**Product**
A tracked robot that vacuums the floor of public pools, with a wheeled caddy that carries the robot, its cable, supply and controls.

**Who needs it and why**
Attendants at hotels, schools and sports centres clean after closing, often alone. They need a machine that works unattended and stores away complete.

**Performance**
- Sweep a 25 x 15 m floor within 90 minutes.
- Reach all of that pool, 2 m deep, from a caddy 2 m behind the middle of one end.
- Work in diving pits 6 m deep.
- Filter about 30 m³/h; hold back leaves, hair and fine dirt down to 60 micron.
- Empty the filter without tools.

**Handling**
- Robot: 28 kg at most, dry. Complete set: 55 kg at most.
- Parked set within 1,200 x 800 x 1,250 mm (length, width, height), for store rooms and doors.

**Power and safety**
- Rated 230 V, 720 W; usable on 100 to 250 V sockets with a 30 mA trip.
- No more than 30 V DC in the water (IEC 60364-7-702).
- Supply enclosure to IP54.
- A stop at the poolside that works even if the processor hangs.

**Environment**
Chlorinated or salted water, wet tiles, sun on outdoor decks, daily use.

**Business**
- 2,000 sets a year.
- Factory cost aim: €1,400 a set.
- We assemble, weld and test in house. Regular suppliers cover machining, castings, forgings, sheet and tube work, plastics, rubber, textiles, coating, cables and electronics.

---

**What the pool asks for**

A 25 x 15 m floor is 375 m², so 90 minutes means 250 m²/h including turns and overlap. 30 m³/h is 8.3 l/s. At 6 m the water presses with 0.59 bar. The far corner lies √(25² + 7.5²) = 26.1 m from the middle of one end. With 2 m of depth, 2 m of deck and the reel's height, the cable needs about 31 m.

**Pumps in the robot, not on the deck**

A deck pump would keep its motor out of the water. But 8.3 l/s through 35 m of 50 mm hose runs at 4.2 m/s and loses about 1.2 bar, or 1 kW in friction alone. The supply gives 720 W. So the pumps ride in the robot, and only a 30 V cable follows it.

**One dry box for four motors**

Every shaft that leaves a dry space needs a seal. I put both track motors and both pump motors in one housing of glass-filled polypropylene. The track motors lie end to end, 138 mm each, with 10 mm between them. The pumps hang in a tower above.

At 0.59 bar the cover matters most. A plain 4 mm plate spanning 160 mm would see about 71 MPa. Ribs 10.5 mm deep every 20 mm bring that to about 27 MPa. Ordinary lip seals end near 0.5 bar, so all four are pressure types. The motors sit on wetted plates of cast 316, because plastic would not carry their heat to the water.

**Tracks driven from above**

Motors on the wheel axles would need 14 N·m each and dry boxes of their own at the ends of the hull. Instead a 15-tooth pulley drives a toothed belt over two 42-tooth wheels, so 5 N·m at the motor becomes 14 N·m at the wheel. Two rollers press the belt round the pulley over 171 degrees, which keeps seven teeth in mesh.

Rated pull is 5 / 0.0239 = 209 N a side, 418 N in all. The robot weighs 235 N in air, so even at a friction of 1 the tracks slip before the motors are overloaded. A bearing in the side panel carries the pulley's outer end. A hexagon driver with 0.3 mm of play keeps that bearing from fighting the gearbox. The rear roller of each side turns on an eccentric stub to tension the belt.

Wheels, rollers and gears are moulded acetal, running wet without grease. Axles are 316.

**Brushes that follow the floor**

Separate brush motors would add two shafts and two seals for about 8 W each, and the cost aim rules them out. Each roller takes its drive from one track wheel: 52 teeth, an idler, 21 teeth. It turns at up to 73 rpm, so the brush tips move at about 1.6 times the travel speed and scrub.

The arms swing on the wheel axles from level to 20 degrees down. The brushes can reach 13 mm below the track plane or ride 26 mm above it. Corner brushes widen the swept path to 594 mm, beyond the 532 mm hull.

If a roller jams while the motor gives its peak of 8.7 N·m, the gear teeth see 470 N. That is about 42 MPa in acetal: high, against a yield of about 65. The tooth roots are drawn sharp, though, and need a radius and a fatigue sum.

**Water path and filter**

Two intakes of 23 cm² each give 1.8 m/s at the target flow. Water rises through flaps into a clear canister and passes inward through 150 micron mesh, then 50 micron pleats, 0.29 m² as drawn; the 0.35 m² in the parts list needs more or deeper pleats. Coarse dirt stays in the ring outside the basket. Diaphragms in the canister's floor let the water out when the robot is lifted.

On bare plastic, fine dirt could slip past under basket and cartridge: a gap of 0.1 mm passes what the pleats stop. So each has a ring of 3 mm foam underneath, in 2 mm of room. Glue doesn't hold on the basket's polypropylene, so its ring is glued to the canister's floor; the cartridge's is glued to the cartridge. With the lid's inner seal they measure 3 + 3 + 4.5 = 10.5 mm free, and the closed lid leaves them 7 mm, so all three are squeezed. The cartridge's ring lies right under the lid's seal and the basket's further out, so suction lifts neither.

At 0.1 bar the flow takes 83 W of hydraulic power; the two pumps give 194 W at their shafts. The jet leaves through the lid and presses the robot down.

**Hull and choice of plastics**

At 2,000 a year moulds pay for the covers. Most show parts are ASA for the sun. Ducts and caps inside are ABS, which is cheaper, as they see little of it. Bumpers are polypropylene, which takes knocks. Walls are about 3 mm, mostly with 1 degree of draft. Long bores are drafted from both ends, and the wheel and tension-roller bores are then opened to size.

**Cable, reel and supply**

The motors take 12.4 A running and 22.2 A at their peak, within the supply's 24 A. Over 35 m of 2 x 4 mm² cable, 12.4 A drops 3.8 V. Thicker cores would cost money, weight and drum width.

Thirteen turns of 0.68 m on the bare drum, and sixteen in each of two layers nested above, 0.78 and 0.87 m long, hold 35.2 m. The drum is sawn PVC pipe between two moulded flanges, which saves a large mould. Saddle clamps keep pull off the drum's plug and the robot's gland.

The supply is a bought potted module on an aluminium floor that gives off its heat, under a case without vents. Two console keys clear a latch without the processor, and a relay in the supply cuts the robot's 30 V.

**The caddy**

A reel beside the robot makes 594 + 358 = 952 mm, too wide for the 800 mm limit. So the reel sits above it, between the handle's posts. The price is that the lid cannot open when parked: the robot first drives 130 mm forward.

Frame and handle are mild steel tube, welded and powder coated, for cost. The deck is laser-cut aluminium with an 8 degree ramp. When the caddy is tipped back, each wheel carries up to half of 49 kg, or 240 N, at 59 mm from its strut. That gives 84 MPa in the 12 mm stainless axle, or 167 MPa with a shock factor of two, against a yield of about 200.

**Assembly and service**

The motor unit is closed first, then screwed into the chassis. Axles, wheels, tracks and arms follow, then side panels, bumpers, filter and the shell with its lid. For daily emptying, a finger latch frees the lid and the canister lifts out by its bail. A hatch in the drum gives a hand access to the cable's plug.

**Check against the brief**

- Floor in 90 minutes: to be tested. With the cable's drop, speed falls from 12.5 to about 10.9 m/min, or 388 m²/h without overlap; 250 is needed.
- Reach: met, 35 m against about 31 m.
- 6 m depth: to be tested under pressure.
- 30 m³/h: to be tested.
- 60 micron: to be tested. The medium is 50 micron, and the squeezed rings under basket and cartridge close the way round it. The load on the latch with these rings is still to be worked out, from the foam's stiffness.
- Emptying without tools: met.
- Robot 28 kg: 24 kg budgeted, to be weighed.
- Set 55 kg: 46 kg budgeted, perhaps 49 kg; to be weighed.
- Parked size: met, about 1,000 x 670 x 1,080 mm, over plug and wheel caps with the crank grip folded.
- 230 V, 720 W, 100 to 250 V: the voltages are met by the module's rating. At their peak the motors alone draw 22.2 x 30 / 0.94 = 709 W from the mains; console and boards can add 18 W, which makes 727 W, so the track motors' current limit must drop from 3.5 to 3.3 A each. The plug shown fits European sockets only, so sets for other markets are supplied with their own, rated for the 7.7 A that the module draws at 100 V and full load.
- 30 V in the water: not shown. The module gives 30 V nominal, and any tolerance above that breaks the limit, so it must be ordered as SELV with 30 V at most. The caddy stays at least 2 m from the pool's edge.
- IP54: to be tested.
- Stop without the processor: met by the console's two stop keys; there is no emergency-stop button.
- Unattended work: to be tested; the steering program isn't in the model.
- Chlorine, salt, sun, daily use: to be tested for life. The steel tubes, which powder doesn't coat inside, need wax or zinc there, and the acetal's maker must confirm that it stands the chlorine.
- Cost: not costed; quotes for all parts must be set against the €1,400. Shared roller drives, brushed track motors, pipe drum, inner ABS parts and mild steel serve it.

Weak spots: the slip ring is flatter than catalogue rings of its bore and current, so its supplier must confirm it. Cable wound carelessly heaps above the flanges' flat sides; higher flanges or a cable guide must cure that. Many rib and boss roots are still sharp, in the model too; their radii have to be worked out part by part, against sink marks. The basket mould's shut-offs lean only 0.65 degrees and will wear; for a wider lean the basket's tiers and ribs have to be drawn anew, which the model doesn't have.

design.py (build123d, millimetres) builds the pieces and their assembly, and ends with product, the parts list, where each made piece names the folder of its shop programs. Its other words: bodies: what moves as one, the first standing still; joins: how the copies of a body hold; joints: a tree, each at 0 in the pose drawn; after: joints that move first; holds_by: the pair that keeps a setting, or hand, or load; loose: taken away before the rest moves; stops: copies that meet at the end of a range; couples: gears, screws, belts and cables; springs: their two ends; cables: drawn only; order: each copy with the way it comes from, and how far; show: about six seconds of the product at work; comes_out: pulls right out; limbs: a latch, tab or flap that bends as part of its piece; yearly: how many are made in a year; spec: the ratings, loads, sizes and flows of such a product; drives: what moves each axis. Part 1 of 5:

FILE: design.py
"""Tracked pool floor cleaner with twin pumps and a two-stage filter, parked on its caddy with reel, console and supply."""

import functools
import math

from build123d import *


# ---- General
WALL, SHELL_WALL = 3, 3.5
DRAFT, BORE_DRAFT = 1, 0.65
SHUT_OFF = 3.2  # degrees off the pull, where a mould's steel shuts on steel
SEAM = 0.6
PILOT, CLEAR = 3.3, 4.6  # for 4.2 thread-forming screws
SMALL_PILOT, SMALL_CLEAR = 2.8, 3.9  # for 3.5 thread-forming screws
BOSS_D = 9
ROOT_R, THIN_ROOT_R, RIB_ROOT_R = 1.5, 1.2, 1  # inside corners of stiff mouldings: between walls of 3 and more, between thinner ones, and at ribs
GATE_RELIEF = 0.8  # keeps the stub of a gate off the next piece
PIN_TIGHT = 0.05  # of a parallel pin in plastic
M5_DEPTHS, M6_DEPTHS = (12, 16), (14, 18)  # tapped, drilled

# ---- Hull, in the robot's frame: origin between the wheels, AXLE_Z under their axles
HULL_Y = 266
TAIL_X = -266
NOSE_PIVOT = (80, 120)  # the nose's sections fan out about this line
SECTION_DEPTH = 135
# shoulder x, z; height of the middle over the shoulder; half width of the hump's top; foot of the hump; depth of the valley; corner radius
HULL_ROWS = [
    (-290, 324, 2, 50, 110, 0, 40),
    (-250, 328, 3, 50, 110, 0, 42),
    (-205, 331, 6, 48, 110, 1, 45),
    (-165, 333, 12, 44, 110, 2, 48),
    (-130, 335, 27, 40, 108, 3, 50),
    (-75, 336, 42, 42, 112, 4, 53),
    (-20, 336, 39, 48, 116, 6, 55),
    (35, 334, 34, 55, 120, 8, 56),
    (97, 329, 25, 62, 122, 11, 57),
    (140, 321, 16, 66, 122, 13, 57),
    (181, 308, 7, 70, 120, 14, 56),
    (217, 291, 2, 74, 116, 12, 55),
    (244, 268, 0, 76, 112, 7, 53),
    (264, 240, 0, 76, 112, 1, 51),
    (276, 211, 0, 76, 112, 0, 49),
    (282, 180, 0, 76, 112, 0, 48),
    (285, 132, 0, 76, 112, 0, 48),
]
SHOULDER_Y = 172
SEAM_LINE = [(-300, 276), (-110, 246, 400), (-52, 233, 120), (-8, 213, 70), (34, 217, 40), (64, 235, 45), (128, 227, 250), (232, 189)]
BAND_LINE = [(207, 147), (211, 176, 22), (250, 203, 90), (276, 224, 30), (330, 224)]
GRIP_HALF = [(135, 200), (135, 221), (87, 221, 22), (78, 291, 24)]
LID_HALF = [(-203, 100, 15), (-172, 148, 50), (-90, 170, 200), (80, 170, 200), (170, 140, 60), (205, 100, 20)]
SHELL_SCREWS = [(x, s * y) for x, y in ((220, 210), (-208, 205)) for s in (-1, 1)]
VENT_ROWS = [(160, [(140, 18), (168, 18), (200, 18), (232, 12)]), (218, [(134, 18), (162, 18), (192, 18)]), (182, [(-185, 24), (-150, 24), (-115, 24)]), (212, [(-170, 24), (-135, 24)])]
VENT_PANEL, VENT_PANEL_DEPTH = (-232, -92, 174, 222, 14), 0.8
TAIL_GRILLE = [(x, y) for x in (-271, -276, -281) for y in range(-40, 41, 20)]
LID_TAB_Y, LID_TAB_L, LID_GUIDE = (78, 96), 7, (-186, 98)
OUTLET_X, OUTLET_D = 95, 72
RIM_Z = 240
EAR_Z = 262
PANEL_IN = 238
PANEL_RIB, PANEL_RIB_Y, BEARING_RIB_X, REAR_RIB_X = 1.8, PANEL_IN + 1, 4.5, -60
PANEL_SCREWS, POST_END = [(-181, 225), (42, 205), (185, 188), (32, 60)], 204
BUMPER_X = {1: 207, -1: -244}  # where the grip pockets bear on the chassis
UPSTAND = {1: 3.4, -1: 3.8}
GRIP_Y = 69
GRIP_Z = {1: (226, 268), -1: (244, 284)}
GRIP_SCREW_Y = 56
GRIP_SCREW_Z = {1: 251, -1: 262}
HORN_X = 293
CHIN = [(290, 330), (290, 147), (64, 147, 4), (58, 167, 4)]
# x, half width, bottom, top, top radius, bottom radius
TAIL_ROWS = [(-240, 266.6, 192, 328.6, 44, 8), (-253, 265.9, 207, 328, 44, 9), (-266, 264.8, 222, 327.2, 44, 10), (-280, 262, 238, 325.5, 42, 14), (-290, 256, 253, 321, 36, 16), (-296, 249, 267, 313, 26, 15), (-299, 240, 279, 302, 12, 10)]
TAIL_EDGE = [(TAIL_X, 345), (TAIL_X, 266, 6), (-251, 253, 12), (-246, 190)]
WELL = (-257, -215, -58, 58, 8)
WELL_FLOOR, WELL_TOP, WELL_SCREW_X, WELL_SCREW_Y = 297, 338.5, -236.3, 36
CABLE_X, CABLE_D, BUSH_HOLE = -232, 17, 24
CATCH = [(-206.4, 345), (-206, 310.6), (-203.2, 308.3), (-202.8, 345)]
TAIL_RIB, TAIL_RIB_X, TAIL_RIB_Z, CATCH_Y = 2.2, (-213, -204.7), (335, 311), 14
SHELL_FOOT, SHELL_FOOT_T, REAR_UPSTAND_Z = 12, 2.4, 274

# ---- Lid
HINGE, HINGE_Y, HINGE_D = (235, 253.5), 95, 8
LID_OPEN = 90
LINK_SCREW_X, LINK_Z, LINK_FOOT, LINK_R, LINK_ARM, LINK_W = (149, 162), 292, 8, (55.5, 67.5), 234, 10
LINK_SCREWS = [(x, s * HINGE_Y) for s in (-1, 1) for x in LINK_SCREW_X]
KEEPER_SCREWS = [(219, s * 111.5) for s in (-1, 1)]  # hold the shell down beside the hinges
LATCH, LATCH_W, LATCH_PIN, LATCH_SWING = (-192, 324), 20, 4, 15
LATCH_SPRING_X, LATCH_SPRING_Z, SPRING_D, SPRING_WIRE = -177, (316, 330), 6, 0.6
SCOOP, SCOOP_Z = (-230, -142, -42, 42, 26), 333
PLATE_Z, PLATE_R = 294, 165
PLATE_SCREWS = [(x, s * 72) for x in (-104, 104) for s in (-1, 1)]
PLATE_BOSS_Z, HOOD = 322, (-74, OUTLET_X + 38, -38, 38, 36)
SEAL_R, SEAL_CORD = (156.5, 104), 4.5
DUCT_GATE_X = 30

# ---- Running gear
AXLE_X, AXLE_Z, AXLE_D, AXLE_Y = 140, 75, 12, 254.3
TRACK_Y = (190.5, 227.5)
TRACK_PITCH, TRACK_BACK, TRACK_LAND, TRACK_TOOTH = 10, 3, 1, 3.5  # T10 belt with 2 of backing; back, land and tooth tip are measured from the pitch line
WHEEL_TEETH, PULLEY_TEETH = 42, 15
DRIVE_Z = 105
TENSION, TENSION_R, STUB_Y, STUB_SEAT_Y, STUB_SOCKET_Y = (45, 92.5), 17, 236, 179, 231.6  # for a belt of 1110
ECCENTRIC, STUB_FLATS, STUB_FLAT_L = 1.5, 10, 4  # the rear stubs lengthen or shorten the belt's way by 2.8
STUB_SCREWS = {-1: (ECCENTRIC - TENSION[0], TENSION[1]), 1: TENSION}
DRIVER_FLATS, DRIVER_L, DRIVER_SLOT, DRIVER_PLAY, PULLEY_HUB_D = 19, 19.5, (8.05, 12.05), 0.3, 28
BEARING_Y, BEARING_BORE, BEARING_D, BEARING_W, BEARING_SEAT = 218, 15, 35, 11, 34.94  # 6202
HUB_D, HUB_END = 20, 250.7
SPLINES, SPLINE_R, SPLINE_W = 6, (7.6, 9.6), 4
AXLE_BORE, AXLE_WAIST = AXLE_D + 0.2, 215
GEAR_MODULE, GEAR_TEETH, PINION_TEETH, GEAR_Y = 2, 52, 21, (239.5, 256.5)
IDLER_PIN, IDLER_END, BUSH_Y = 10, 255, 247.5
IDLER_AT = GEAR_MODULE * (GEAR_TEETH + PINION_TEETH) / 2
ARM = IDLER_AT + GEAR_MODULE * PINION_TEETH
ARM_STOPS = (0, 20)  # degrees below level; on a flat floor the arms lie at 14, and the brushes are bent by 2
ARM_DROP = {-1: 14, 1: ARM_STOPS[1]}  # the rear roller lies on the deck, the front one hangs over the ramp
ARM_R, ARM_TIP_R, ARM_Y = 60, 32, (235, 262)
ARM_SCREW_Y = 257.5
ARM_GATE_X = 2.7 + GATE_RELIEF - ARM_R  # a flat on the plate's rim
LUG_R, LUG_ANGLES = 70, (24, 42)
ROLLER_R, ROLLER_Y, ROLLER_HEX, CORE_FLATS = 44, 232.5, 12, 40
ROLLER_SHAFT_Y = 290
BRUSH_R, BRUSH_Y = ROLLER_R, (265, 297)
ROLLER_SEGMENTS, ROLLER_ROWS, ROLLER_FINGERS = 6, 9, 24
BRUSH_BLADES = 26

# ---- Chassis
FLOOR_Z = 22
# z, rear, front, half width
TUB = [(FLOOR_Z, -193, 193, 181), (150, -199, 199, 183), (205, -242, 201.5, 183.9), (RIM_Z, -243, 203, 184.5)]
BAY_Y, BAY_PROUD, SIDE_BOSS_Y = 76, 3.5, 187
INTAKE = (162, 184, -54, 54, 6)
SEAT_Z, FOAM_T, FOAM_GAP = 143, 3, 2  # the canister's seat; foam gaskets, free and squeezed
BOX_TOP = SEAT_Z - FOAM_GAP
UNIT_SCREWS = [(x, y) for x in (-70, 70) for y in (-158, 158)]
UNIT_DOWELS, DOWEL_D, DOWEL_H = (UNIT_SCREWS[0], UNIT_SCREWS[3]), 7, 1.5  # collars on two bosses locate the motor unit
DRAINS, DRAIN_D = [(122, 112), (-122, -112)], 56
ELECTRODES = [(-19, 122), (19, 122)]
CORD_AT, CORD_LUG_Z, FAIRLEAD_Z = (-253, 80), (206, RIM_Z - 4.5), (316, 329)
CLAMP_Z, CLAMP_W, CLAMP_SCREW, CLAMP_BITE = 264, 14, 13.5, 1
FLOAT_SIZE = (84, 100, 110)

# ---- Motor unit
BOX_X, BOX_Y, BOX_WALL, BOX_FLANGE = 80, 130, 4, 16
COVER_Z, GASKET_T, GASKET_GAP, GASKET_BAND, GASKET_GROOVE = (42, 46), 2, 1.6, (-1.6, 3.5), (-2.55, 5)
COVER_SCREWS = [(x, y) for x in (-90, 90) for y in (-116, -58, 0, 58, 116)] + [(x, y) for x in (-52, 52) for y in (-140, 140)]
NECK_Y, MOTOR_D, MOTOR_L, MOTOR_SHAFT, MOTOR_FLATS, MOTOR_PCD = 143, 56, 138, 34, 8, 44
FLANGE_T, FLANGE_SCREW_R = 4, 41
SHAFT_END, FLATS_L = NECK_Y + MOTOR_SHAFT, 20
PULLEY_END = SHAFT_END - 18
SEAL_OD, SEAL_W, PILOT_H = 22, 7, 2
TOWER_R, TOWER_Z = 72, 228
PUMP_PLATE_Y, PUMP_PLATE_Z, WEB_SCREW_Y = 46, TOWER_Z + FLANGE_T, 17
PUMP_X, PUMP_D, PUMP_L, PUMP_SHAFT, PUMP_FLAT, PUMP_SCREW_Y = 36, 57, 95, 8, 7, 21
IMPELLER_Z, IMPELLER_R, BLADE_RISE, PORT_D, GUARD_PITCH = (258, 276), 30, 14, 62, 12
PUMP_COVER_Z, PUMP_POST_Z = 288, 249
PUMP_COVER_SCREWS = [(x, y) for x in (-24, 24) for y in (-55, 55)]
GLAND_AT, SENSE_AT = (-88, 108), (50, 112)
BOARD_SIZE, BOARD_Z, BOARD_T = (120, 190), 54, 1.6
BOARD_SCREWS = [(x, y) for x in (-54, 54) for y in (-89, 0, 89)]
FUSE_AT, FUSE_PEG = (-28.1, -72), 2.4  # the peg of the fuse holder
BOARD_PLUGS = {"power": (-48, -72), "bus": (-48, -50), "tracks": [(-48, -20), (-48, 20)], "pumps": [(48, 30), (48, -30)], "electrodes": (50, 62)}

# ---- Filter
CAN_R, CAN_TOP, CAN_BORE = (156.6, 158), 291, 75
CAN_DRAIN_R, CAN_DRAIN_STEP, CAN_DRAIN_D = 134, 20, 38
WINDOW_Y, WING_Y = 69, 83
DUCT, DUCT_TOP, DUCT_BACK = (130, 194, -65, 65, 8), 276, 158.1
CAP_SCREWS = [(x, y) for x in (163, 189) for y in (-73.5, 73.5)]
FLAP_STUDS, FLAP_ROOT, FLAP_LIFT = [(156, y) for y in (-44, 44)], 161, 60
BAIL_R, BAIL_D, BAIL_Z, BAIL_ANGLE, BAIL_LUG = 166, 4, 289, -40, 174
BAIL_ENDS = (BAIL_ANGLE, BAIL_ANGLE + 180)
BASKET_R, BASKET_BORE, BASKET_Z, BASKET_RIBS, BASKET_TIERS = 114, 79, (152, 256), 24, 4
BASKET_GATE_R = BASKET_R - 12  # under the floor
PLEAT_R, PLEATS, CARTRIDGE_BORE, CARTRIDGE_R = (91, 107.5), 72, 85, 109.4
CARTRIDGE_Z = (SEAT_Z + 2 * WALL + FOAM_GAP, CAN_TOP)
BASKET_GASKET_R, CARTRIDGE_GASKET_R = (BASKET_R - 4, BASKET_R - 1), (SEAL_R[1] - 1.5, SEAL_R[1] + 1.5)  # not inside the lid's inner seal, or suction would lift them

# ---- Caddy, in the product's frame
DECK_Z, DECK_T, DECK_REAR, DECK_BEND_X, RAMP = 80, 2.5, -310, 100, 8
FRAME_D, FRAME_Y, FRAME_R, FRAME_FRONT, FRAME_JOINT_X, TUBE_WALL = 25, 283, 48, 356, -180, 1.5
FRAME_Z = DECK_Z - DECK_T - FRAME_D / 2
DECK_SCREW_X, DECK_SKIRT = (-210, -70, 75), 24
WEEP_D, POST_WEEP_Z, HANDLE_VENT_Z = 5, 15, 930  # the tubes drain at their lowest points
TIE_Z = (309, 447)
FOOT_Y = 143
POST_X, POST_Y, POST_D, POST_Z = -345, 235, 30, (6, 382)
SLEEVE_H, SLEEVE_SCREW, BAR_D = 90, 30, 25
HANDLE_KNEE, HANDLE_END, HANDLE_R = 975, (-505, 1008), 60
CADDY_WHEEL, CADDY_WHEEL_D, CADDY_WHEEL_Y = (-538, 90), 180, (258, 300)
STRUT_T, BASE_Z = 3, 128
BASE_SCREWS = [(x, y) for x in (-410, -500) for y in (-200, 200)]
BASE_WINDOW = (-505, -395, -96, 96, 10)  # the supply's floor gives off its heat through it
BASE_TRAY, BASE_TRAY_DEPTH, BASE_DRAIN = (-640, -492, 130, 182, 20), 8, (-535, -156)
SUPPLY_X, SUPPLY_Y, SUPPLY_REAR_Y, SUPPLY_TOP = (-525, -385), 112, 72, 300
SUPPLY_FLOOR_Z = BASE_Z + 3
SUPPLY_RIM_Z, SWITCH_SUNK = SUPPLY_FLOOR_Z + FOAM_GAP, 4
SUPPLY_SCREWS = [(x, y) for x in (-478, -408) for y in (-121, 121)]
MODULE_X, MODULE_SIZE = -425, (64, 186, 130)
MODULE_SCREWS = [(MODULE_X + x, y) for x in (-18, 18) for y in (-75, 75)]
RELAY_AT, RELAY_SIZE = (-490, 0), (30, 44, 36)
RELAY_SCREWS = [(RELAY_AT[0], y) for y in (-15, 15)]
LEAD_AT, LINK_D = (-470, 232), 10
REEL, REEL_ANGLE = (-238, 712), -17
REEL_Y, REEL_DOME, POCKET_Y, COIL_R = 146, (179, 800), 118, 168
DRUM_D, DRUM_WALL, DRUM_Y = 200, 4, POCKET_Y - WALL  # PVC pipe, which ends on the pockets' floors
HATCH_Y, HATCH_SIZE, HATCH_R = 45, (100, 76), 15  # a hand reaches clamp and plug through it
DRUM_CLAMP_ANGLE, DRUM_SOCKET_ANGLE, DRUM_SOCKET_Y, DRUM_SOCKET_SCREW = 155, 208, -66, 14
SUNK_HEAD, COUNTERSINK = 9, 9.4
TRUNNION_D, TRUNNION_Y = 40, (210.5, 234.5)
STATOR_LEAD, STATOR_ANGLES, ROTOR_LEAD, ROTOR_LEAD_STEP, ROTOR_SCREW_Y = 33.5, (-25, 25), 27, 18, 183.5
SOCKET_SCREW_R, SOCKET_ANGLES = 27, (130, 310)
BRACKET_Z, BRACKET_H, BRACKET_SEAT = (572, 856), 24, 17.5
BRACKET_BOLTS = [(POST_X, 836), (POST_X, 592), (-292, 700)]
CRANK_L, CRANK_Y = 212, (268, 292)
GRIP_PIN, GRIP_PIN_D, GRIP_W, GRIP_T, GRIP_RING = (CRANK_L, CRANK_Y[1] - 8), 6, 40.2, 14, 2
CONSOLE_ROD_X, CONSOLE_ROD_D, CONSOLE_TILT = -418, 12, 38
BARREL_V, BARREL_R, BARREL_U = -14, 20, 153  # the rod passes through the console's lower edge
CONSOLE_H, CONSOLE_SCREW_U, CONSOLE_LEAD = (6, 22, 39), 70, (-116, 24)
CONSOLE_SCREWS = [(-128, 8), (128, 8), (-112, 74), (112, 74)]
KEYS, LAMPS, DISPLAY = [(-75 + 30 * k, 22) for k in range(6)], [(-62, 58), (62, 58)], (0, 58)
CONSOLE_BOARD, CONSOLE_BOARD_H, CONSOLE_PLUG, DISPLAY_PINS = (-100, 100, 8, 80), 20, (-93, 42), (-12, 15.5)
CONSOLE_BOARD_SCREWS = [(-94, 14), (0, 14), (94, 14), (-94, 74), (94, 74)]

TOP, SIDE, FRONT = Plane.XY, Plane.XZ, Plane.YZ  # heights run along +z, -y and +x
CUT, KEEP = Mode.SUBTRACT, Mode.INTERSECT


# ---- Sketch helpers. An outline is a list of corners (u, v) or (u, v, radius).
def polar(r, angle, about=(0, 0)):
    return (about[0] + r * math.cos(math.radians(angle)), about[1] + r * math.sin(math.radians(angle)))


def rect(u0, u1, v0, v1, r=0):
    return [(u0, v0, r), (u1, v0, r), (u1, v1, r), (u0, v1, r)]


def centred(at, w, h, r=0):
    return rect(at[0] - w / 2, at[0] + w / 2, at[1] - h / 2, at[1] + h / 2, r)


def regular(flats, sides=6, at=(0, 0), r=0):
    return [(*polar(flats / 2 / math.cos(math.pi / sides), (k + 0.5) * 360 / sides, at), r) for k in range(sides)]


def both_v(half):
    return half + [(p[0], -p[1], *p[2:]) for p in half[::-1]]


def both_u(half):
    return half + [(-p[0], *p[1:]) for p in half[::-1]]


def spun(outline, angle, about=(0, 0)):
    c, s = math.cos(math.radians(angle)), math.sin(math.radians(angle))
    return [(about[0] + p[0] * c - p[1] * s, about[1] + p[0] * s + p[1] * c, *p[2:]) for p in outline]


def star(count, root, tip, root_w, tip_w):
    return [p for k in range(count) for p in spun([(root, -root_w / 2), (tip, -tip_w / 2), (tip, tip_w / 2), (root, root_w / 2)], 360 * k / count)]


def corners(outline):
    """Each corner with its radius and the directions in which the outline comes and goes."""
    points = [Vector(p[0], p[1]) for p in outline]
    for k, p in enumerate(points):
        yield p, (*outline[k], 0)[2], (p - points[k - 1]).normalized(), (points[(k + 1) % len(points)] - p).normalized()


def grown(outline, by):
    hand = math.copysign(1, sum(a[0] * b[1] - a[1] * b[0] for a, b in zip(outline, outline[1:] + outline[:1])))
    out = []
    for p, r, come, go in corners(outline):
        q = p + Vector(come.Y + go.Y, -come.X - go.X) * (hand * by / (1 + come.dot(go)))
        out.append((q.X, q.Y, r and max(r + by * math.copysign(1, hand * come.cross(go).Z), 0.2)))
    return out


def sketch(outline, h=0, on=TOP):
    ends, edges = [], []
    for p, r, come, go in corners(outline):
        half = math.acos(max(min(come.dot(go), 1), -1)) / 2
        ends.append((p - come * r * math.tan(half), p + (go - come).normalized() * r * (1 / math.cos(half) - 1) if r else None, p + go * r * math.tan(half)))
    for (a, middle, b), after in zip(ends, ends[1:] + ends[:1]):
        if middle is not None:
            edges.append(Edge.make_three_point_arc(a, middle, b))
        if (after[0] - b).length > 1e-6:
            edges.append(Edge.make_line(b, after[0]))
    return on.offset(h) * Face(Wire(edges))


def lean(depth, draft=DRAFT):
    return abs(depth) * math.tan(math.radians(draft))


def prism(outline, h0, h1, draft=0, on=TOP):
    """The outline at h0, carried to h1 and narrowing by the draft angle."""
    if not draft:
        return Solid.extrude(sketch(outline, h0, on), on.z_dir * (h1 - h0))
    return stack([(outline, h0), (grown(outline, -lean(h1 - h0, draft)), h1)], on)


def stack(levels, on=TOP, ruled=True):
    return Solid.make_loft([sketch(outline, h, on).outer_wire() for outline, h in levels], ruled)


def turned(profile, at=(0, 0), on=TOP):
    """A profile of (radius, height) revolved about the plane's normal."""
    return on * (Pos(*at) * Solid.revolve(sketch(profile, 0, SIDE), 360, Axis.Z))


def peg(at, d, h0, h1, draft=0, on=TOP):
    return turned([(0, h0), (d / 2, h0), (d / 2 - lean(h1 - h0, draft), h1), (0, h1)], at, on)


def waisted(at, d, h0, waist, h1, on=TOP):
    """A moulded bore of that diameter at its waist, where two core pins meet."""
    return turned([(0, h0), (d / 2 + lean(waist - h0, BORE_DRAFT), h0), (d / 2, waist), (d / 2 + lean(h1 - waist, BORE_DRAFT), h1), (0, h1)], at, on)


def parted_prism(outline, half, draft=DRAFT):
    """The outline at y = 0, narrowing toward both sides."""
    return stack([(grown(outline, -lean(half, draft) * abs(k)), k * half) for k in (-1, 0, 1)], SIDE)


def rib(a, b, thick, h0, h1, on=TOP, draft=0.6):
    """A rib from a to b, of that thickness at its root h0."""
    return prism(spun(rect(0, math.dist(a, b), -thick / 2, thick / 2), math.degrees(math.atan2(b[1] - a[1], b[0] - a[0])), a), h0, h1, draft, on)


def around(shape, count, axis=Axis.Z, start=0):
    return [shape.rotate(axis, start + 360 * k / count) for k in range(count)]


def inside_corners(part):
    """The edges at which two faces meet in a sharp inside corner."""
    seen, found = {}, ShapeList()
    for face in part.faces():
        for edge in face.edges():
            normal = face.normal_at(edge @ 0.5)
            if edge in seen and normal.cross(edge % 0.5).dot(seen[edge]) > 0.5:
                found.append(edge)
            seen[edge] = normal
    return found


def roots(part, *heights, on=TOP):
    """The inside corners round the floors at those heights."""
    return inside_corners(part).filter_by(lambda edge: any(all(abs((edge @ t).dot(on.z_dir) - h) < 0.01 for t in (0, 0.5, 1)) for h in heights))


def within(edges, r):
    """Those of the edges that lie so near the y axis."""
    return edges.filter_by(lambda edge: math.hypot((edge @ 0.5).X, (edge @ 0.5).Z) < r)


def blend(t):
    t = max(min(t, 1), 0)
    return t * t * (3 - 2 * t)


def hull_row(t):
    """The hull's sizes at t rows from the tail, on a smooth curve through HULL_ROWS."""
    k = max(min(int(t), len(HULL_ROWS) - 2), 0)
    b, c, t = HULL_ROWS[k], HULL_ROWS[k + 1], t - k
    a = HULL_ROWS[k - 1] if k else [2 * p - q for p, q in zip(b, c)]
    d = HULL_ROWS[k + 2] if k + 2 < len(HULL_ROWS) else [2 * q - p for p, q in zip(b, c)]
    return [q + t * (r - p + t * (2 * p - 5 * q + 4 * r - s + t * (3 * (q - r) + s - p))) / 2 for p, q, r, s in zip(a, b, c, d)]


def hull_points(t):
    """Half a section, from the side wall over shoulder, valley and hump to the middle, and its up direction."""
    x, z, hump, top, foot, valley, corner = hull_row(t)
    ahead = x - NOSE_PIVOT[0]
    up = Vector((ahead + math.hypot(ahead, 50)) / 2 * blend((x + 200) / 300), 0, z - NOSE_PIVOT[1]).normalized()
    flat = HULL_Y - corner * 1.2
    spots = [(HULL_Y, corner + (SECTION_DEPTH - corner) * f) for f in (1, 0.7, 0.42, 0.2, 0.08)]
    spots += [(flat + (HULL_Y - flat) * math.cos(a), corner * (1 - math.sin(a))) for a in (k * math.pi / 12 for k in range(7))]
    for y in [flat + (SHOULDER_Y - flat) / 2] + [SHOULDER_Y * (1 - k / 14) for k in range(15)]:
        dip = valley * blend((SHOULDER_Y - y) / (SHOULDER_Y - foot))
        spots.append((y, dip - (hump + valley) * blend((foot - y) / (foot - top + 14)) ** 0.9))
    points = [Vector(x, y, z) - up * depth for y, depth in spots]
    return [Vector(p.X, p.Y * (1 - (0.013 * (p.Z - 232) + 0.03 * blend((p.X - 120) / 300) * 160) / HULL_Y), p.Z) for p in points], up


@functools.cache
def hull(inset=0.0):
    """The solid under the robot's skin, or under a face that lies so far inside it."""
    wires = []
    for step in range(2 * len(HULL_ROWS) - 1):
        points, up = hull_points(step / 2)
        if inset:
            before, after, across = hull_points(step / 2 - 0.05)[0], hull_points(step / 2 + 0.05)[0], up.cross(Vector(0, 1, 0))
            moved = []
            for k, p in enumerate(points):
                along = points[k + 1] - points[max(k - 1, 0)] if k + 1 < len(points) else Vector(0, -1, 0)
                inward = across.cross(along).normalized() * -1
                moved.append(p + inward * (inset / abs(inward.dot(along.cross(after[k] - before[k]).normalized()))))
            points = [moved[0] - up * inset] + moved[1:]
        points = points + [Vector(p.X, -p.Y, p.Z) for p in points[-2::-1]]
        if not step:
            lengths = [0.0]
            for a, b in zip(*[hull_points(8)[0][k:] for k in (0, 1)]):
                lengths.append(lengths[-1] + (b - a).length)
            lengths += [2 * lengths[-1] - s for s in lengths[-2::-1]]
        wires.append(Wire([Edge.make_spline(points, parameters=lengths), Edge.make_line(points[-1], points[0])]))
    return Solid.make_loft(wires)


# ---- Covers
def band_zone(gap=0.0):
    return prism(grown(BAND_LINE + [(330, 100), (BAND_LINE[0][0], 100)], gap), -300, 300, on=SIDE)


def grip_zone(gap=0.0):
    return prism(grown(both_u(GRIP_HALF), gap + 0.6), 212, 300, 0.6, FRONT)


def skirt_zone(gap=0.0):
    """All that lies below the top shell's seam or behind its tail."""
    return prism(grown([(-330, 400), (TAIL_X, 400), (TAIL_X, 270.6), *SEAM_LINE[1:], (232, 100), (-330, 100)], gap), -300, 300, on=SIDE)


def lid_zone(gap=0.0):
    """The lid's opening, with a tab behind each hinge. Its front edge leans forward, the way the lid swings, and has twice the gap."""
    leaning = lambda outline: stack([(grown([(x + (shift + gap) * (x > 150), y, r) for x, y, r in outline], gap), z) for shift, z in ((-22, 268), (74, 390))])
    return leaning(both_v(LID_HALF)).fuse(*[leaning(rect(170, LID_HALF[-1][0] + LID_TAB_L, *sorted(side * y for y in LID_TAB_Y), 2)) for side in (-1, 1)])


def shell_recess(at, wall=0.0):
    return peg(at, 10 + 2 * wall, EAR_Z + 2.5 - wall, 345, -0.7)


def fairlead(side):
    """A trumpet mouth, over which a lifting cord turns."""
    low, top = FAIRLEAD_Z
    return turned([(0, low), (2.8, low), (2.7, low + 2), (2.9, top, 3.5), (7.5, top + 0.8), (7.7, 345), (0, 345)], (CORD_AT[0], side * CORD_AT[1]))


def tail_ribs():
    """Two ribs carry the catch across to the fairleads and the rear screws. Beside each fairlead a cross-shaped foot stands on the chassis' rear upstand."""
    (rear, front), (cord_x, cord_y), foot_x, half = TAIL_RIB_X, CORD_AT, BUMPER_X[-1] + UPSTAND[-1] / 2, SHELL_FOOT / 2
    lines, feet = [((x, -y), (x, y)) for x, y in ((rear, SHELL_SCREWS[-1][1]), (front, cord_y + WALL))], []
    for side in (-1, 1):
        y, web_y = side * cord_y, side * (CATCH_Y - WALL / 2)
        lines += [((cord_x + SHELL_WALL, y), (front, y)), ((rear, web_y), (front, web_y))]
        feet += [((foot_x - half, y), (foot_x + half, y)), ((foot_x, y - half), (foot_x, y + half))]
    return [rib(a, b, TAIL_RIB, *TAIL_RIB_Z) for a, b in lines] + [rib(a, b, SHELL_FOOT_T, FAIRLEAD_Z[1], REAR_UPSTAND_Z) for a, b in feet]


def make_top_shell():
    with BuildPart() as shell:
        add(hull())
        add([skirt_zone(SEAM), band_zone(SEAM)], mode=CUT)
        inner = [shell_recess(at, 2.5) for at in SHELL_SCREWS] + tail_ribs()
        inner += [prism(CATCH, -CATCH_Y, CATCH_Y, on=SIDE)] + [peg((CORD_AT[0], side * CORD_AT[1]), 11, FAIRLEAD_Z[0], 345, -8) for side in (-1, 1)]
        keeper = HINGE[1] + HINGE_D / 2 + 0.3
        inner += [rib((HINGE[0] - 26, side * y), (HINGE[0] + 6, side * y), 3, 296, keeper) for side in (-1, 1) for y in (HINGE_Y - 8.5, HINGE_Y + 8.5)]  # keepers over the hinge pins
        inner += [peg((x, y), BOSS_D, RIM_Z, 296, -0.55).fuse(rib((x, y), (x, math.copysign(HINGE_Y + 8.5, y)), 2.6, 296, keeper)).cut(peg((x, y), PILOT + 0.1, RIM_Z, 296, 0.55)) for x, y in KEEPER_SCREWS]
        add(hull(SHELL_WALL).cut(*inner), mode=CUT)
        add([lid_zone(), grip_zone(SEAM), prism(grown(rect(*WELL), 0.3), 315, 345)], mode=CUT)
        x0, x1, y0, y1, r = VENT_PANEL
        add([prism(rect(x0, x1, *sorted((side * y0, side * y1)), r), 315, 345).cut(hull().translate((0, 0, -VENT_PANEL_DEPTH))) for side in (-1, 1)], mode=CUT)
        add([shell_recess(at) for at in SHELL_SCREWS] + [fairlead(side) for side in (-1, 1)], mode=CUT)
        with BuildSketch(TOP.offset(EAR_Z - 5)):
            with Locations(*SHELL_SCREWS):
                Circle(CLEAR / 2)
            for y, slots in VENT_ROWS:
                for x, length in slots:
                    with Locations((x, y), (x, -y)):
                        SlotOverall(length, 2.6)
        extrude(amount=90, mode=CUT)
    return shell.part


def lid_scoop(wall=0.0):
    return prism(grown(rect(*SCOOP), wall), SCOOP_Z - wall, 385, -12)


def make_lid(drilled=True):
    with BuildPart() as lid:
        add(hull())
        add(lid_zone(-2 * SEAM), mode=KEEP)
        inner = [lid_scoop(WALL)] + [peg(at, BOSS_D, PLATE_BOSS_Z, 385, -0.5).cut(peg(at, PILOT + 0.1, PLATE_BOSS_Z, 385, 0.5)) for at in PLATE_SCREWS]
        inner += [peg(at, BOSS_D, LINK_Z, 345, -0.5).cut(peg(at, PILOT + 0.1, LINK_Z, 345, 0.55)) for at in LINK_SCREWS]
        inner += [rib((x0 + 3, y), (x1 - 3, y), 2.8, 325, LINK_Z) for x0, x1 in (LINK_SCREW_X, (LINK_SCREW_X[1], 189)) for y in (-HINGE_Y, HINGE_Y)]  # the links' feet bear on these
        inner += [prism(centred((LATCH[0], y), 14, 3), LATCH[1] - 6, SCOOP_Z - 1, -0.5) for y in (-LATCH_W / 2 - 2, LATCH_W / 2 + 2)]
        inner += [peg((LATCH_SPRING_X, 0), 4.6, SCOOP_Z - 1, 323.4, 2)] + [prism(centred((LID_GUIDE[0], side * LID_GUIDE[1]), 10, 2), 338, 314, 0.6) for side in (-1, 1)]
        add(hull(WALL).cut(*inner), mode=CUT)
        add([lid_scoop(), prism(rect(-215, LATCH[0] + 8, -LATCH_W / 2 - 0.3, LATCH_W / 2 + 0.3), 325, 340), peg((OUTLET_X, 0), OUTLET_D + 0.6, 330, 380)], mode=CUT)
        if drilled:
            add(peg(LATCH, LATCH_PIN - PIN_TIGHT, -20, 20, on=SIDE), mode=CUT)
    return lid.part


def stop_tongue(end):
    """The side panel's tongue between an arm's lugs, from top to bottom."""
    low, high = ARM_STOPS[1] - LUG_ANGLES[0], ARM_STOPS[0] + LUG_ANGLES[0]
    spots = [(*polar(73.5, high), 0), (*polar(63, high), 0), (*polar(65.5, (low + high) / 2), 50), (*polar(63, low), 0), (*polar(76, low), 0)]
    return [(end * (AXLE_X - x), AXLE_Z + z, r) for x, z, r in spots]


def make_side_panel_right():
    outline = [(TAIL_X, 270.6), *SEAM_LINE[1:-1], (229.5, 189.8), (210.3, 176.4, 22), (206.3, 147), (150, 157, 150), (104, 156, 52), *stop_tongue(1), (52, 41, 8), (-58, 49, 6)]
    outline += [*stop_tongue(-1)[::-1], (-100, 151, 52), (-170, 157, 100), (-211, 168, 50), (-246.2, 205), (-250.2, 253.3, 12), (TAIL_X + 0.6, 266.4)]
    room, stubs = grown(outline[:-1], -2.5), [STUB_SCREWS[-1], STUB_SCREWS[1]]
    sockets, pin = (AXLE_D + 2 * ECCENTRIC + 0.4, AXLE_D + 0.15), BEARING_BORE / 2 - 0.02
    # Ribs carry the belt's pull from the bearing's stub and the rollers' sockets to each other and into the rim
    ribs = [((x, 0), (x, RIM_Z)) for x in (-BEARING_RIB_X, BEARING_RIB_X)] + [((0, DRIVE_Z), at) for at in stubs]
    ribs += [(stubs[0], at) for at in ((stubs[0][0], 0), (REAR_RIB_X, RIM_Z))] + [(stubs[1], at) for at in (PANEL_SCREWS[1], PANEL_SCREWS[3])]
    with BuildPart() as panel:
        add(stack([(outline, PANEL_IN), (grown(outline, -0.3), HULL_Y - 2), (grown(outline, -1.2), HULL_Y - 0.3)], SIDE))
        add(prism(room, PANEL_IN - 1, HULL_Y - 3.3, 0.7, SIDE), mode=CUT)
        add([peg(at, 14.4, POST_END, HULL_Y - 1, -0.7, SIDE) for at in PANEL_SCREWS])
        add(peg(PANEL_SCREWS[1], 14.4, POST_END, POST_END - 2, 1, SIDE).cut(peg(PANEL_SCREWS[1], BOSS_D + 0.2, POST_END, POST_END - 2, -3, SIDE)))  # with the front stub it locates the panel
        add([peg(at, d + 4.2, STUB_SOCKET_Y, HULL_Y - 1, -0.7, SIDE) for at, d in zip(stubs, sockets)])
        add([peg(at, d, STUB_SOCKET_Y, STUB_Y, 0.7, SIDE) for at, d in zip(stubs, sockets)], mode=CUT)  # take the stubs' outer ends
        add(turned([(0, HULL_Y - 1), (pin + 1.2, HULL_Y - 1), (pin + 0.8, BEARING_Y + BEARING_W), (pin, BEARING_Y + BEARING_W), (pin, BEARING_Y + 0.5), (pin - 0.5, BEARING_Y), (0, BEARING_Y)], (0, DRIVE_Z), SIDE))  # stub of the pulley's bearing
        add([rib(a, b, PANEL_RIB, HULL_Y - 2, PANEL_RIB_Y, SIDE) & prism(grown(room, 1), PANEL_IN, HULL_Y, on=SIDE) for a, b in ribs])
        off_tongues = lambda edge: math.dist((abs((edge @ 0.5).X), (edge @ 0.5).Z), (AXLE_X, AXLE_Z)) > LUG_R + 8
        fillet(roots(panel.part, HULL_Y - 3.3, on=SIDE).filter_by(off_tongues), THIN_ROOT_R)
        add(peg((0, DRIVE_Z), BEARING_BORE - 4.5, BEARING_Y, HULL_Y - 3, 0.6, SIDE), mode=CUT)
        add([peg(at, 9.4, POST_END + WALL, HULL_Y, -0.7, SIDE) for at in PANEL_SCREWS], mode=CUT)
        add([peg(stubs[0], 10.4, STUB_Y + WALL, HULL_Y, -0.7, SIDE), peg(stubs[1], 11, STUB_Y, HULL_Y - 3.3, 0.7, SIDE)], mode=CUT)
        with BuildSketch(SIDE.offset(POST_END)):
            with Locations(*PANEL_SCREWS):
                Circle(CLEAR / 2)
            with Locations(stubs[0]):
                Circle(2.7)
        extrude(amount=STUB_Y + WALL - POST_END, mode=CUT)
    return panel.part


def make_side_panel_left():
    with BuildPart() as panel:
        add(make_side_panel_right())
        mirror(about=SIDE, mode=Mode.REPLACE)
    return panel.part


def grip_pocket(end, wall=0.0):
    return prism(grown(rect(-GRIP_Y + 3, GRIP_Y - 3, *GRIP_Z[end], 9), wall), BUMPER_X[end] + end * (WALL - wall), end * 305, -1.5, FRONT)


def grip_screw_holes(end):
    """Place and size; at the rear the cable clamp's screws lie between the grip's."""
    return [((side * y, z), d) for y, z, d in [(GRIP_SCREW_Y, GRIP_SCREW_Z[end], 5.4)] + [(CLAMP_SCREW, CLAMP_Z, CLEAR)] * (end < 0) for side in (-1, 1)]


def grip_holes(end):
    return [peg(at, d, BUMPER_X[end] - 5, BUMPER_X[end] + 5, on=FRONT) for at, d in grip_screw_holes(end)]


def chin(wall=0.0):
    return prism(grown(both_u(CHIN), -wall), 195, 310, DRAFT, FRONT)


def horn(side, wall=0.0):
    rows = [(232, 205, 263.5, 152, 184), (268, 212, 262.5, 154, 176), (285, 222, 261, 155.5, 172), (HORN_X, 230, 257, 157.5, 170)]
    return stack([(grown(rect(*sorted((side * y0, side * y1)), z0, z1, 5), -wall), x - wall) for x, y0, y1, z0, z1 in rows], FRONT)


def driver_notches():
    """In the bumper's underside, below the keeper screws."""
    return [prism([(200, y - 7), (x + 6, y - 5.5, 5), (x + 6, y + 5.5, 5), (200, y + 7)], 145, 153) for x, y in KEEPER_SCREWS]


def make_front_bumper():
    with BuildPart() as bumper:
        add(hull())
        add(band_zone().fuse(grip_zone()), mode=KEEP)
        add(chin(), mode=KEEP)
        add([horn(side) for side in (-1, 1)])
        add((hull(WALL) & chin(WALL)).cut(grip_pocket(1, WALL)), mode=CUT)
        add(grip_pocket(1, WALL) & prism(rect(200, 225, -90, 90), 200, 280))
        add([grip_pocket(1), *grip_holes(1), *driver_notches()] + [horn(side, WALL) for side in (-1, 1)], mode=CUT)
    return bumper.part


def tail(wall=0.0):
    return stack([(grown([(-y, z0, low), (y, z0, low), (y, z1, high), (-y, z1, high)], -wall * (1 + 0.04 * k)), x + wall * (0, 0, 0, 0.2, 0.5, 0.8, 1)[k] + bool(wall) * (k == 0)) for k, (x, y, z0, z1, high, low) in enumerate(TAIL_ROWS)], FRONT, ruled=False)


def tail_zone(gap=0.0):
    return prism(grown(TAIL_EDGE + [(-200, 190), (-200, 345)], gap), -300, 300, on=SIDE)


def tail_grille(reach=335):
    return [prism(centred(at, 2.4, 16, 1), 317, reach) for at in TAIL_GRILLE]


def make_rear_bumper():
    with BuildPart() as bumper:
        add(tail())
        add(tail_zone(), mode=CUT)
        add(tail(WALL).cut(grip_pocket(-1, WALL)), mode=CUT)
        add(grip_pocket(-1, WALL) & prism(rect(-270, -230, -90, 90), 230, 300))
        add([grip_pocket(-1), *grip_holes(-1), *tail_grille()], mode=CUT)
    return bumper.part


def well_slope(low, high):
    """A layer that slopes like the shell under the well's rim."""
    return prism([(x, WELL_TOP + (x - WELL[1]) / 8 + h) for x, h in ((-300, low), (-170, low), (-170, high), (-300, high))], -100, 100, on=SIDE)


def make_cable_well():
    well = rect(*WELL)
    with BuildPart() as cup:
        add(prism(well, WELL_TOP + 1, WELL_FLOOR - 2.5, 1))
        add(prism(grown(well, 6), WELL_TOP - 12, WELL_TOP + 1) & well_slope(-2.5, 0))
        add([prism(grown(well, -2.5), WELL_TOP + 1, WELL_FLOOR, 1), well_slope(0, 20)], mode=CUT)
        with BuildSketch(TOP.offset(WELL_FLOOR - 5)):
            with Locations((CABLE_X, 0)):
                Circle(BUSH_HOLE / 2)
            with Locations((WELL_SCREW_X, -WELL_SCREW_Y), (WELL_SCREW_X, WELL_SCREW_Y)):
                Circle(CLEAR / 2)
        extrude(amount=6, mode=CUT)
    return cup.part


def make_cable_clamp():
    """A saddle with its feet on z = 0. The floating cable lies along y, and two ribs bite into its jacket."""
    r, half = CABLE_D / 2, CLAMP_W / 2
    arch = lambda wide, high, low: [(-wide - lean(high), low), (wide + lean(high), low), (wide, high, wide - 0.3), (-wide, high, wide - 0.3)]
    with BuildPart() as clamp:
        add(prism(arch(r + WALL, CABLE_D + WALL, 0), -half, half, on=SIDE) & prism(centred((0, 0), 40, CLAMP_W), 0, 25, SHUT_OFF))
        add([peg((side * CLAMP_SCREW, 0), BOSS_D, 0, 15, DRAFT) for side in (-1, 1)])
        ribs = [prism(rect(-r - 1, r + 1, y - 1, y + 1), CABLE_D + 1, CABLE_D - CLAMP_BITE, 12) for y in (-3.5, 3.5)]
        add(prism(arch(r, CABLE_D, -1), -half, half, on=SIDE).cut(*ribs), mode=CUT)
        add([peg((side * CLAMP_SCREW, 0), PILOT + 0.1, 0, 15, 0.55) for side in (-1, 1)], mode=CUT)
    return clamp.part


# ---- Lid's fittings
def make_lid_plate():
    ports = [(-PUMP_X, 0), (PUMP_X, 0)]
    with BuildPart() as plate:
        add(turned([(0, PLATE_Z), (PLATE_R, PLATE_Z), (PLATE_R - 0.1, PLATE_Z + WALL), (0, PLATE_Z + WALL)]))
        add(turned([(78.6, PLATE_Z + 1), (79, PLATE_Z - 15), (80.6, PLATE_Z - 15), (81.8, PLATE_Z + 1)]))  # collar, which enters the cartridge
        add([peg(at, PORT_D + 5.6, PLATE_Z + 1, PUMP_COVER_Z + 0.3, 1) for at in ports])
        fillet(roots(plate.part, PLATE_Z), RIB_ROOT_R)
        for r in [seal + side * (SEAL_CORD / 2 + 1.3) for seal in SEAL_R for side in (-1, 1)] + [92, 116, 127, 138, 146]:
            add(turned([(r - 0.9, PLATE_Z + 1), (r - 0.8, PLATE_Z - 2), (r + 0.8, PLATE_Z - 2), (r + 0.9, PLATE_Z + 1)]))
        add([rib((0, side * a), (0, side * b), 1.8, PLATE_Z + 1, PLATE_Z - 2) for a, b in ((81, SEAL_R[1] - 3.5), (SEAL_R[1] + 3.5, SEAL_R[0] - 3.5)) for side in (-1, 1)])
        add([peg(at, 15, PLATE_Z + 1, PLATE_BOSS_Z, 1) for at in PLATE_SCREWS])
        add([rib(polar(r, a), polar(PLATE_R - 2, a), 2, PLATE_Z + 2, PLATE_Z + 7) for r, a in ((44, 90), (44, -90), (50, 60), (50, -60), (50, 120), (50, -120), (80, 180))])
        fillet(roots(plate.part, PLATE_Z + WALL), THIN_ROOT_R)
        rim = [(PLATE_R - 0.1, WALL), (PLATE_R - 0.2, 7), (PLATE_R - 2.4, 7), (PLATE_R - 2.5, WALL + THIN_ROOT_R), (PLATE_R - 2.5 - THIN_ROOT_R, WALL)]  # with a sloping foot
        add(turned([(r, PLATE_Z + h) for r, h in rim]))
        gap = prism(centred((DUCT_GATE_X, HOOD[2]), 14, 6), PLATE_Z, PLATE_Z + 6)
        add(prism(grown(rect(*HOOD), 1.9), PLATE_Z + 1, PLATE_Z + 5).cut(prism(grown(rect(*HOOD), 0.1), PLATE_Z, PLATE_Z + 6), gap))  # locates the duct for its weld, and is open at the duct's gate
        add([peg(at, PORT_D, PUMP_COVER_Z, PLATE_Z + 4, -0.6) for at in ports], mode=CUT)
        add([peg(at, 10, PLATE_Z - 3, PLATE_BOSS_Z - WALL, 1) for at in PLATE_SCREWS], mode=CUT)
        add([peg(at, CLEAR, PLATE_Z, PLATE_BOSS_Z) for at in PLATE_SCREWS], mode=CUT)
    return plate.part


def outlet_hood(wall=0.0):
    base = PLATE_Z + WALL
    hood = prism(grown(rect(*HOOD), -wall), base - wall, 360, 1.5)
    return hood & prism([(-80, 280), (140, 280), (140, 328 - wall), (100, 332 - wall, 40), (45, 352 - wall, 60), (-80, 350 - wall)], -50, 50, on=SIDE)


def outlet_bore():
    return peg((OUTLET_X, 0), OUTLET_D - 3.8, 320, 370, 0.8)


def over_outlet():
    return prism([(40, 390), (40, 368), (95, 355, 200), (150, 330.5), (150, 390)], -50, 50, on=SIDE)


def make_outlet_duct():
    with BuildPart() as duct:
        add(outlet_hood())
        add(peg((OUTLET_X, 0), OUTLET_D + 0.6, 322, 370, 0.8))
        add(over_outlet(), mode=CUT)
        hollow = outlet_hood(2.5)
        eaves = hollow.edges().filter_by(lambda edge: edge.bounding_box().min.Z > PLATE_Z + 10 and abs((edge @ 0.5).Y) > 1)
        add([hollow.fillet(THIN_ROOT_R, eaves), outlet_bore()], mode=CUT)
    return duct.part

def make_hinge_link():
    """A gooseneck of H section about the hinge's axis, with its foot under the lid."""
    (inner, outer), half, top = LINK_R, LINK_W / 2, LINK_Z - HINGE[1]
    bow = lambda r, angles: [(*polar(r / math.cos(math.radians(15)), a), r * 0.9) for a in angles]
    arm = lambda r, aside: polar(aside, LINK_ARM + 90, polar(r, LINK_ARM))
    neck = [arm(0, 5.5), (*arm(outer - 1, 7.5), 8), *bow(outer, (208, 178)), (-62, top - 2), (-47.8, top - 2), *bow(inner, (165, 197)), (*arm(inner - 1, -5), 2), arm(0, -5)]
    rear, front = (x - HINGE[0] for x in LINK_SCREW_X)
    pockets = [grown(neck, -WALL)] + [rect(x0, x1, top - LINK_FOOT + 2.6, top - 2.6) for x0, x1 in ((rear + 4.5, front - 4.5), (front + 4.5, -50.5))]
    with BuildPart() as link:
        add([parted_prism(neck, half, 0.8), parted_prism(rect(rear - 5, -47.5, top - LINK_FOOT, top), half + 1, 0.7)])
        add([prism(pocket, side * (half + 1), side * WALL / 2, 1, SIDE) for pocket in pockets for side in (-1, 1)], mode=CUT)
        add(turned([(0, -10.5), (HINGE_D / 2 - 0.5, -10.5), (HINGE_D / 2 - 0.05, -10), (HINGE_D / 2, -6), (5.7, -6), (5.8, 0), (5.7, 6), (HINGE_D / 2, 6), (HINGE_D / 2 - 0.05, 10), (HINGE_D / 2 - 0.5, 10.5), (0, 10.5)], on=SIDE))
        add([waisted((0, 0), 3.6, -11, 0, 11, SIDE)] + [peg((x, 0), CLEAR, top - LINK_FOOT - 1, top + 1) for x in (rear, front)], mode=CUT)
    return link.part


def make_latch():
    """About its pin. The hook's face is square to the line from the pin, so that a pull does not open it."""
    half = LATCH_W / 2
    hook = [(-5, -1), (-6.5, -15.5, 1), (-9.6, -17.1, 1), (-14.4, -13.2, 0.3), (-15, -15.5, 0.5), (-9, -20.6, 2), (-3.3, -19, 2), (-2, -4.6)]
    spring_arm = [(0.4, -4.6), (4.5, -11.2, 2), (19, -11.2, 1), (19, -8, 1), (6.2, -8, 1), (3, -3)]
    paddle = Plane((0, 0, 18.5), x_dir=(1, 0, -0.3), z_dir=(0.3, 0, 1))
    with BuildPart() as latch:
        add(parted_prism([(-1.7, 18), (-1.7, 3), *hook, *spring_arm, (1.7, 2), (1.7, 17)], half, 0.7))
        add(turned([(0, -half), (4.8, -half), (5, 0), (4.8, half), (0, half)], on=SIDE))
        add(paddle * (prism([(-22, 0), (-21.4, -32, 19), (19.4, -32, 19), (20, 0), (19.4, 32, 19), (-21.4, 32, 19)], -3, 3) & prism([(-33, -1.3), (0, -1.8), (33, -1.3), (33, 1.3), (0, 1.8), (-33, 1.3)], -25, 25, on=FRONT)))
        add(peg((LATCH_SPRING_X - LATCH[0], 0), 4.4, -9, -5, 5))
        add(waisted((0, 0), LATCH_PIN + 0.15, -half, 0, half, SIDE), mode=CUT)
    return latch.part


def make_latch_spring():
    return tube(SPRING_D, SPRING_WIRE, LATCH_SPRING_Z[1] - LATCH_SPRING_Z[0])


# ---- Chassis
def tub(wall=0.0):
    slope = (0, -0.4, 0.4, 0)
    levels = [(rect(x0 + wall * (1 + 0.1 * abs(s)), x1 - wall, -y + wall, y - wall, 12 - wall), z + wall * (k == 0) - wall * s * s * 2 + bool(wall) * 0.02 * (k == 3)) for k, ((z, x0, x1, y), s) in enumerate(zip(TUB, slope))]
    (z0, _, x0, _), (z1, _, x1, _) = TUB[0], TUB[-1]
    bay = [(rect(150, x + BAY_PROUD - wall, -y + wall, y - wall, 5 - wall), z) for x, y, z in ((x0, BAY_Y - 3, z0 + wall), (x1, BAY_Y, z1 + bool(wall) * 0.02))]
    return stack(levels).fuse(stack(bay))


def bay_x(z):
    return TUB[0][2] + BAY_PROUD + (TUB[-1][2] - TUB[0][2]) * (z - FLOOR_Z) / (RIM_Z - FLOOR_Z)


def chimney(end, wall=0.0):
    return prism(spun(grown(rect(*INTAKE), wall), 90 - 90 * end), BOX_TOP, FLOOR_Z + bool(wall), -0.7)


def end_holes(end, reach=210):
    """Through the front wall: drain grille and slots, electrodes and grip screws. Through the rear upstand: grip and clamp screws."""
    screws = [peg(at, d, BUMPER_X[end] - end * 5, end * max(reach, 250), on=FRONT) for at, d in grip_screw_holes(end)]
    if end < 0:
        return screws
    slots = [centred((8.5 * k, 102), 4.5, 12) for k in range(-6, 7)] + [centred((y, 117), 15, 7) for y in (-40, 40)]
    return screws + [prism(slot, 196, reach, on=FRONT) for slot in slots] + [prism(centred((y, 80), 14, 7), 191, reach, on=FRONT) for y in (-121, 121)] + [peg(at, 3.4, 196, reach, on=FRONT) for at in ELECTRODES]


def side_holes(side):
    holes = [pair for end in (-1, 1) for pair in (((end * AXLE_X, AXLE_Z), AXLE_D + 0.1), (STUB_SCREWS[end], 5.4))] + [((0, DRIVE_Z), PULLEY_HUB_D + 3)]
    return [peg(at, d, -side * 177, -side * POST_END, on=SIDE) for at, d in holes + [(at, PILOT) for at in PANEL_SCREWS]]


def link_slot(side):
    return prism(centred((203, side * HINGE_Y), 20, LINK_W + 1.4), 190, RIM_Z + 1, -0.6)


def well_column(side, wall=0.0):
    """Under the cable well's screws, hollow from below."""
    return peg((WELL_SCREW_X, side * WELL_SCREW_Y), 7 + 2 * wall, RIM_Z + 30 + wall, 180, -BORE_DRAFT)


def cord_lug(side):
    """A shelf on two gussets. The lifting cord is knotted under it, and pulls along the rear wall."""
    (x, y), (foot, under), wall = (CORD_AT[0], side * CORD_AT[1]), CORD_LUG_Z, TUB[-1][1] + 2
    slope = prism([(wall, foot - 1), (x - 8, under - 3), (x - 8, RIM_Z), (wall, RIM_Z)], -100, 100, on=SIDE)
    gussets = [rib((wall, y + aside), (x - 7, y + aside), 3.2, RIM_Z - 1, foot) & slope for aside in (-8, 8)]
    return prism(rect(x - 7.5, wall, y - 10, y + 10), RIM_Z, under, 0.6).fuse(*gussets).cut(peg((x, y), 5, RIM_Z, under, -3))


def floor_rib(x):
    """Across the tub, with its root radii."""
    floor = FLOOR_Z + WALL
    half = [(0.93, FLOOR_Z + 9), (1, floor, RIB_ROOT_R), (2.2, floor), (2.2, floor - 1)]
    return prism([(x + u, *rest) for u, *rest in both_u(half)], -179, 179, on=SIDE)


def make_chassis():
    lug = [(200, 196), (204.5, 196), (242, RIM_Z), (241.8, 254, 1), (239.4, 256.4), (200.7, 256.4, 2), (200.4, RIM_Z)]
    notch = rect(HINGE[0] - HINGE_D / 2 - 0.15, HINGE[0] + HINGE_D / 2 + 0.15, HINGE[1] - HINGE_D / 2 - 0.15, 275, HINGE_D / 2)
    with BuildPart() as chassis:
        add(tub())
        for side in (-1, 1):
            h = lambda y: -side * y
            add([peg(at, BOSS_D + 0.6, h(181.5), h(POST_END), 0.7, SIDE) for at in PANEL_SCREWS])
            add([peg(at, d, h(180), h(SIDE_BOSS_Y), 2, SIDE) for end in (-1, 1) for at, d in (((end * AXLE_X, AXLE_Z), 21), (STUB_SCREWS[end], 14))])
            add(cord_lug(side))
            for y in (HINGE_Y - 8.3, HINGE_Y + 8.3):
                add(prism(lug, h(y - 2), h(y + 2), on=SIDE) & stack([(rect(190, 250, side * y - w, side * y + w), z) for w, z in ((1.3, 190), (1.8, RIM_Z), (1.5, 265))]))
        for x, y in SHELL_SCREWS:
            root = (min(x, 194), math.copysign(179, y))
            add(prism(spun(rect(0, math.dist(root, (x, y)) + 7, -8, 8, 6), math.degrees(math.atan2(y - root[1], x - root[0])), root), RIM_Z - WALL, RIM_Z))
            add([peg((x, y), BOSS_D + 0.6, RIM_Z - 1, EAR_Z, 0.7), rib(root, (x, y), 2.6, RIM_Z - 1, RIM_Z - 34)])
        for x, y in KEEPER_SCREWS:
            add(prism(rect(201, x + 8, y - 8, y + 8), RIM_Z - WALL, RIM_Z).cut(peg((x, y), CLEAR, RIM_Z - WALL, RIM_Z)))
            add(rib((201, y + math.copysign(6.7, y)), (x + 7, y + math.copysign(6.7, y)), 2.4, RIM_Z - 1, RIM_Z - 22))
        hold = tub(WALL)
        add(hold.fillet(ROOT_R, hold.faces().sort_by(Axis.Z)[0].edges()), mode=CUT)
        add(hold & prism(rect(-200, -180, -60, 60), FLOOR_Z, FLOOR_Z + 8), mode=CUT)  # radii would fill the narrow gap behind the rear chimney
        add(prism(rect(BUMPER_X[1] - 3.5, BUMPER_X[1], 8.3 - HINGE_Y, HINGE_Y - 8.3), RIM_Z, 268, 0.6))
        add(prism(rect(BUMPER_X[-1], TUB[-1][1] + WALL, -90, 90), RIM_Z, REAR_UPSTAND_Z, 0.6))
        for side in (-1, 1):
            add(peg((WELL_SCREW_X, side * WELL_SCREW_Y), BOSS_D + 0.6, RIM_Z + 32, WELL_FLOOR - 2.5, 0.7))
            add(well_column(side, 2.6) & prism([(-241.2, 300), (-241.2, 207), (-225, 187), (-225, 300)], -50, 50, on=SIDE))
            add(well_column(side), mode=CUT)
        add([chimney(end, 2.6) for end in (-1, 1)])
        add([peg(at, BOSS_D + 0.6, FLOOR_Z + 1, COVER_Z[0], 0.7) for at in UNIT_SCREWS])
        add([peg(at, DOWEL_D - 0.1, COVER_Z[0], COVER_Z[0] + DOWEL_H - 0.1, 5) for at in UNIT_DOWELS])
        fillet(roots(chassis.part, FLOOR_Z + WALL).filter_by(lambda edge: (edge @ 0.5).X > -150), ROOT_R)
        add([floor_rib(x) for x in (-70, -25, 25, 70)])
        add([chimney(end) for end in (-1, 1)], mode=CUT)
        add([peg(at, PILOT, COVER_Z[1], COVER_Z[0] - 16) for at in UNIT_SCREWS], mode=CUT)
        add([peg(at, PILOT, EAR_Z, EAR_Z - 21) for at in SHELL_SCREWS], mode=CUT)
        add([peg((WELL_SCREW_X, y), PILOT, WELL_FLOOR, RIM_Z + 28) for y in (-WELL_SCREW_Y, WELL_SCREW_Y)], mode=CUT)
        with BuildSketch(TOP.offset(FLOOR_Z)):
            with Locations(*DRAINS):
                Circle(2.5)
                with PolarLocations(16, 6):
                    Circle(6)
        extrude(amount=WALL, mode=CUT)
        for side in (-1, 1):
            add(prism(notch, -side * (HINGE_Y - 11), -side * (HINGE_Y + 11), on=SIDE), mode=CUT)
            add([link_slot(side), *side_holes(side)], mode=CUT)
        add(end_holes(1) + end_holes(-1), mode=CUT)
    return chassis.part


def diaphragm(d):
    """On the underside of a floor, with its stud pulled through. Suction shuts it, and the weight of the water opens it in air."""
    with BuildPart() as valve:
        revolve(sketch([(0, -2.5), (6, -2.5, 2), (d / 2, -1.2), (d / 2, 0), (2.45, 0), (2.45, WALL), (3.2, WALL), (1.6, WALL + 5), (0, WALL + 5)], 0, SIDE))
    return valve.part


def make_drain_diaphragm():
    return diaphragm(DRAIN_D)


def make_trim_float():
    """Pushed on an axle."""
    w, length, h = FLOAT_SIZE
    outline = rect(-w / 2, w / 2, FLOOR_Z + WALL + 0.2 - AXLE_Z, FLOOR_Z + WALL + h - AXLE_Z, 10)
    with BuildPart() as block:
        add(parted_prism(outline, length / 2, 1.2))
        add(waisted((0, 0), AXLE_D - 0.2, -length / 2, 0, length / 2, SIDE), mode=CUT)
    return block.part


# ---- Tracks. Wheels, gears and arms are drawn about their own axes, for the right side.
WHEEL_R, PULLEY_R = (teeth * TRACK_PITCH / math.tau for teeth in (WHEEL_TEETH, PULLEY_TEETH))


@functools.cache
def track_runs():
    """The pitch line as arcs (centre, signed radius, from, sweep) and the straight after each."""
    wheels = [((AXLE_X, AXLE_Z), WHEEL_R), (TENSION, -TENSION_R - TRACK_BACK), ((0, DRIVE_Z), PULLEY_R), ((-TENSION[0], TENSION[1]), -TENSION_R - TRACK_BACK), ((-AXLE_X, AXLE_Z), WHEEL_R)]
    ways = []
    for (a, ra), (b, rb) in zip(wheels, wheels[1:] + wheels[:1]):
        gap = math.dist(a, b)
        ways.append((math.atan2(b[1] - a[1], b[0] - a[0]) - math.asin((rb - ra) / gap), math.sqrt(gap**2 - (rb - ra) ** 2)))
    return [(c, r, ways[k - 1][0], math.copysign(1, r) * ((math.copysign(1, r) * (ways[k][0] - ways[k - 1][0])) % math.tau), ways[k][1]) for k, (c, r) in enumerate(wheels)]


def track_length():
    return sum(r * sweep + straight for _, r, _, sweep, straight in track_runs())


def track_place(s, inward=0.0, ahead=0.0):
    s %= track_length()
    for c, r, start, sweep, straight in track_runs():
        if s <= r * sweep + straight + 1e-9:
            way, on = start + min(s, r * sweep) / r, max(s - r * sweep, 0) + ahead
            return (c[0] + (r - inward) * math.sin(way) + on * math.cos(way), c[1] - (r - inward) * math.cos(way) + on * math.sin(way))
        s -= r * sweep + straight
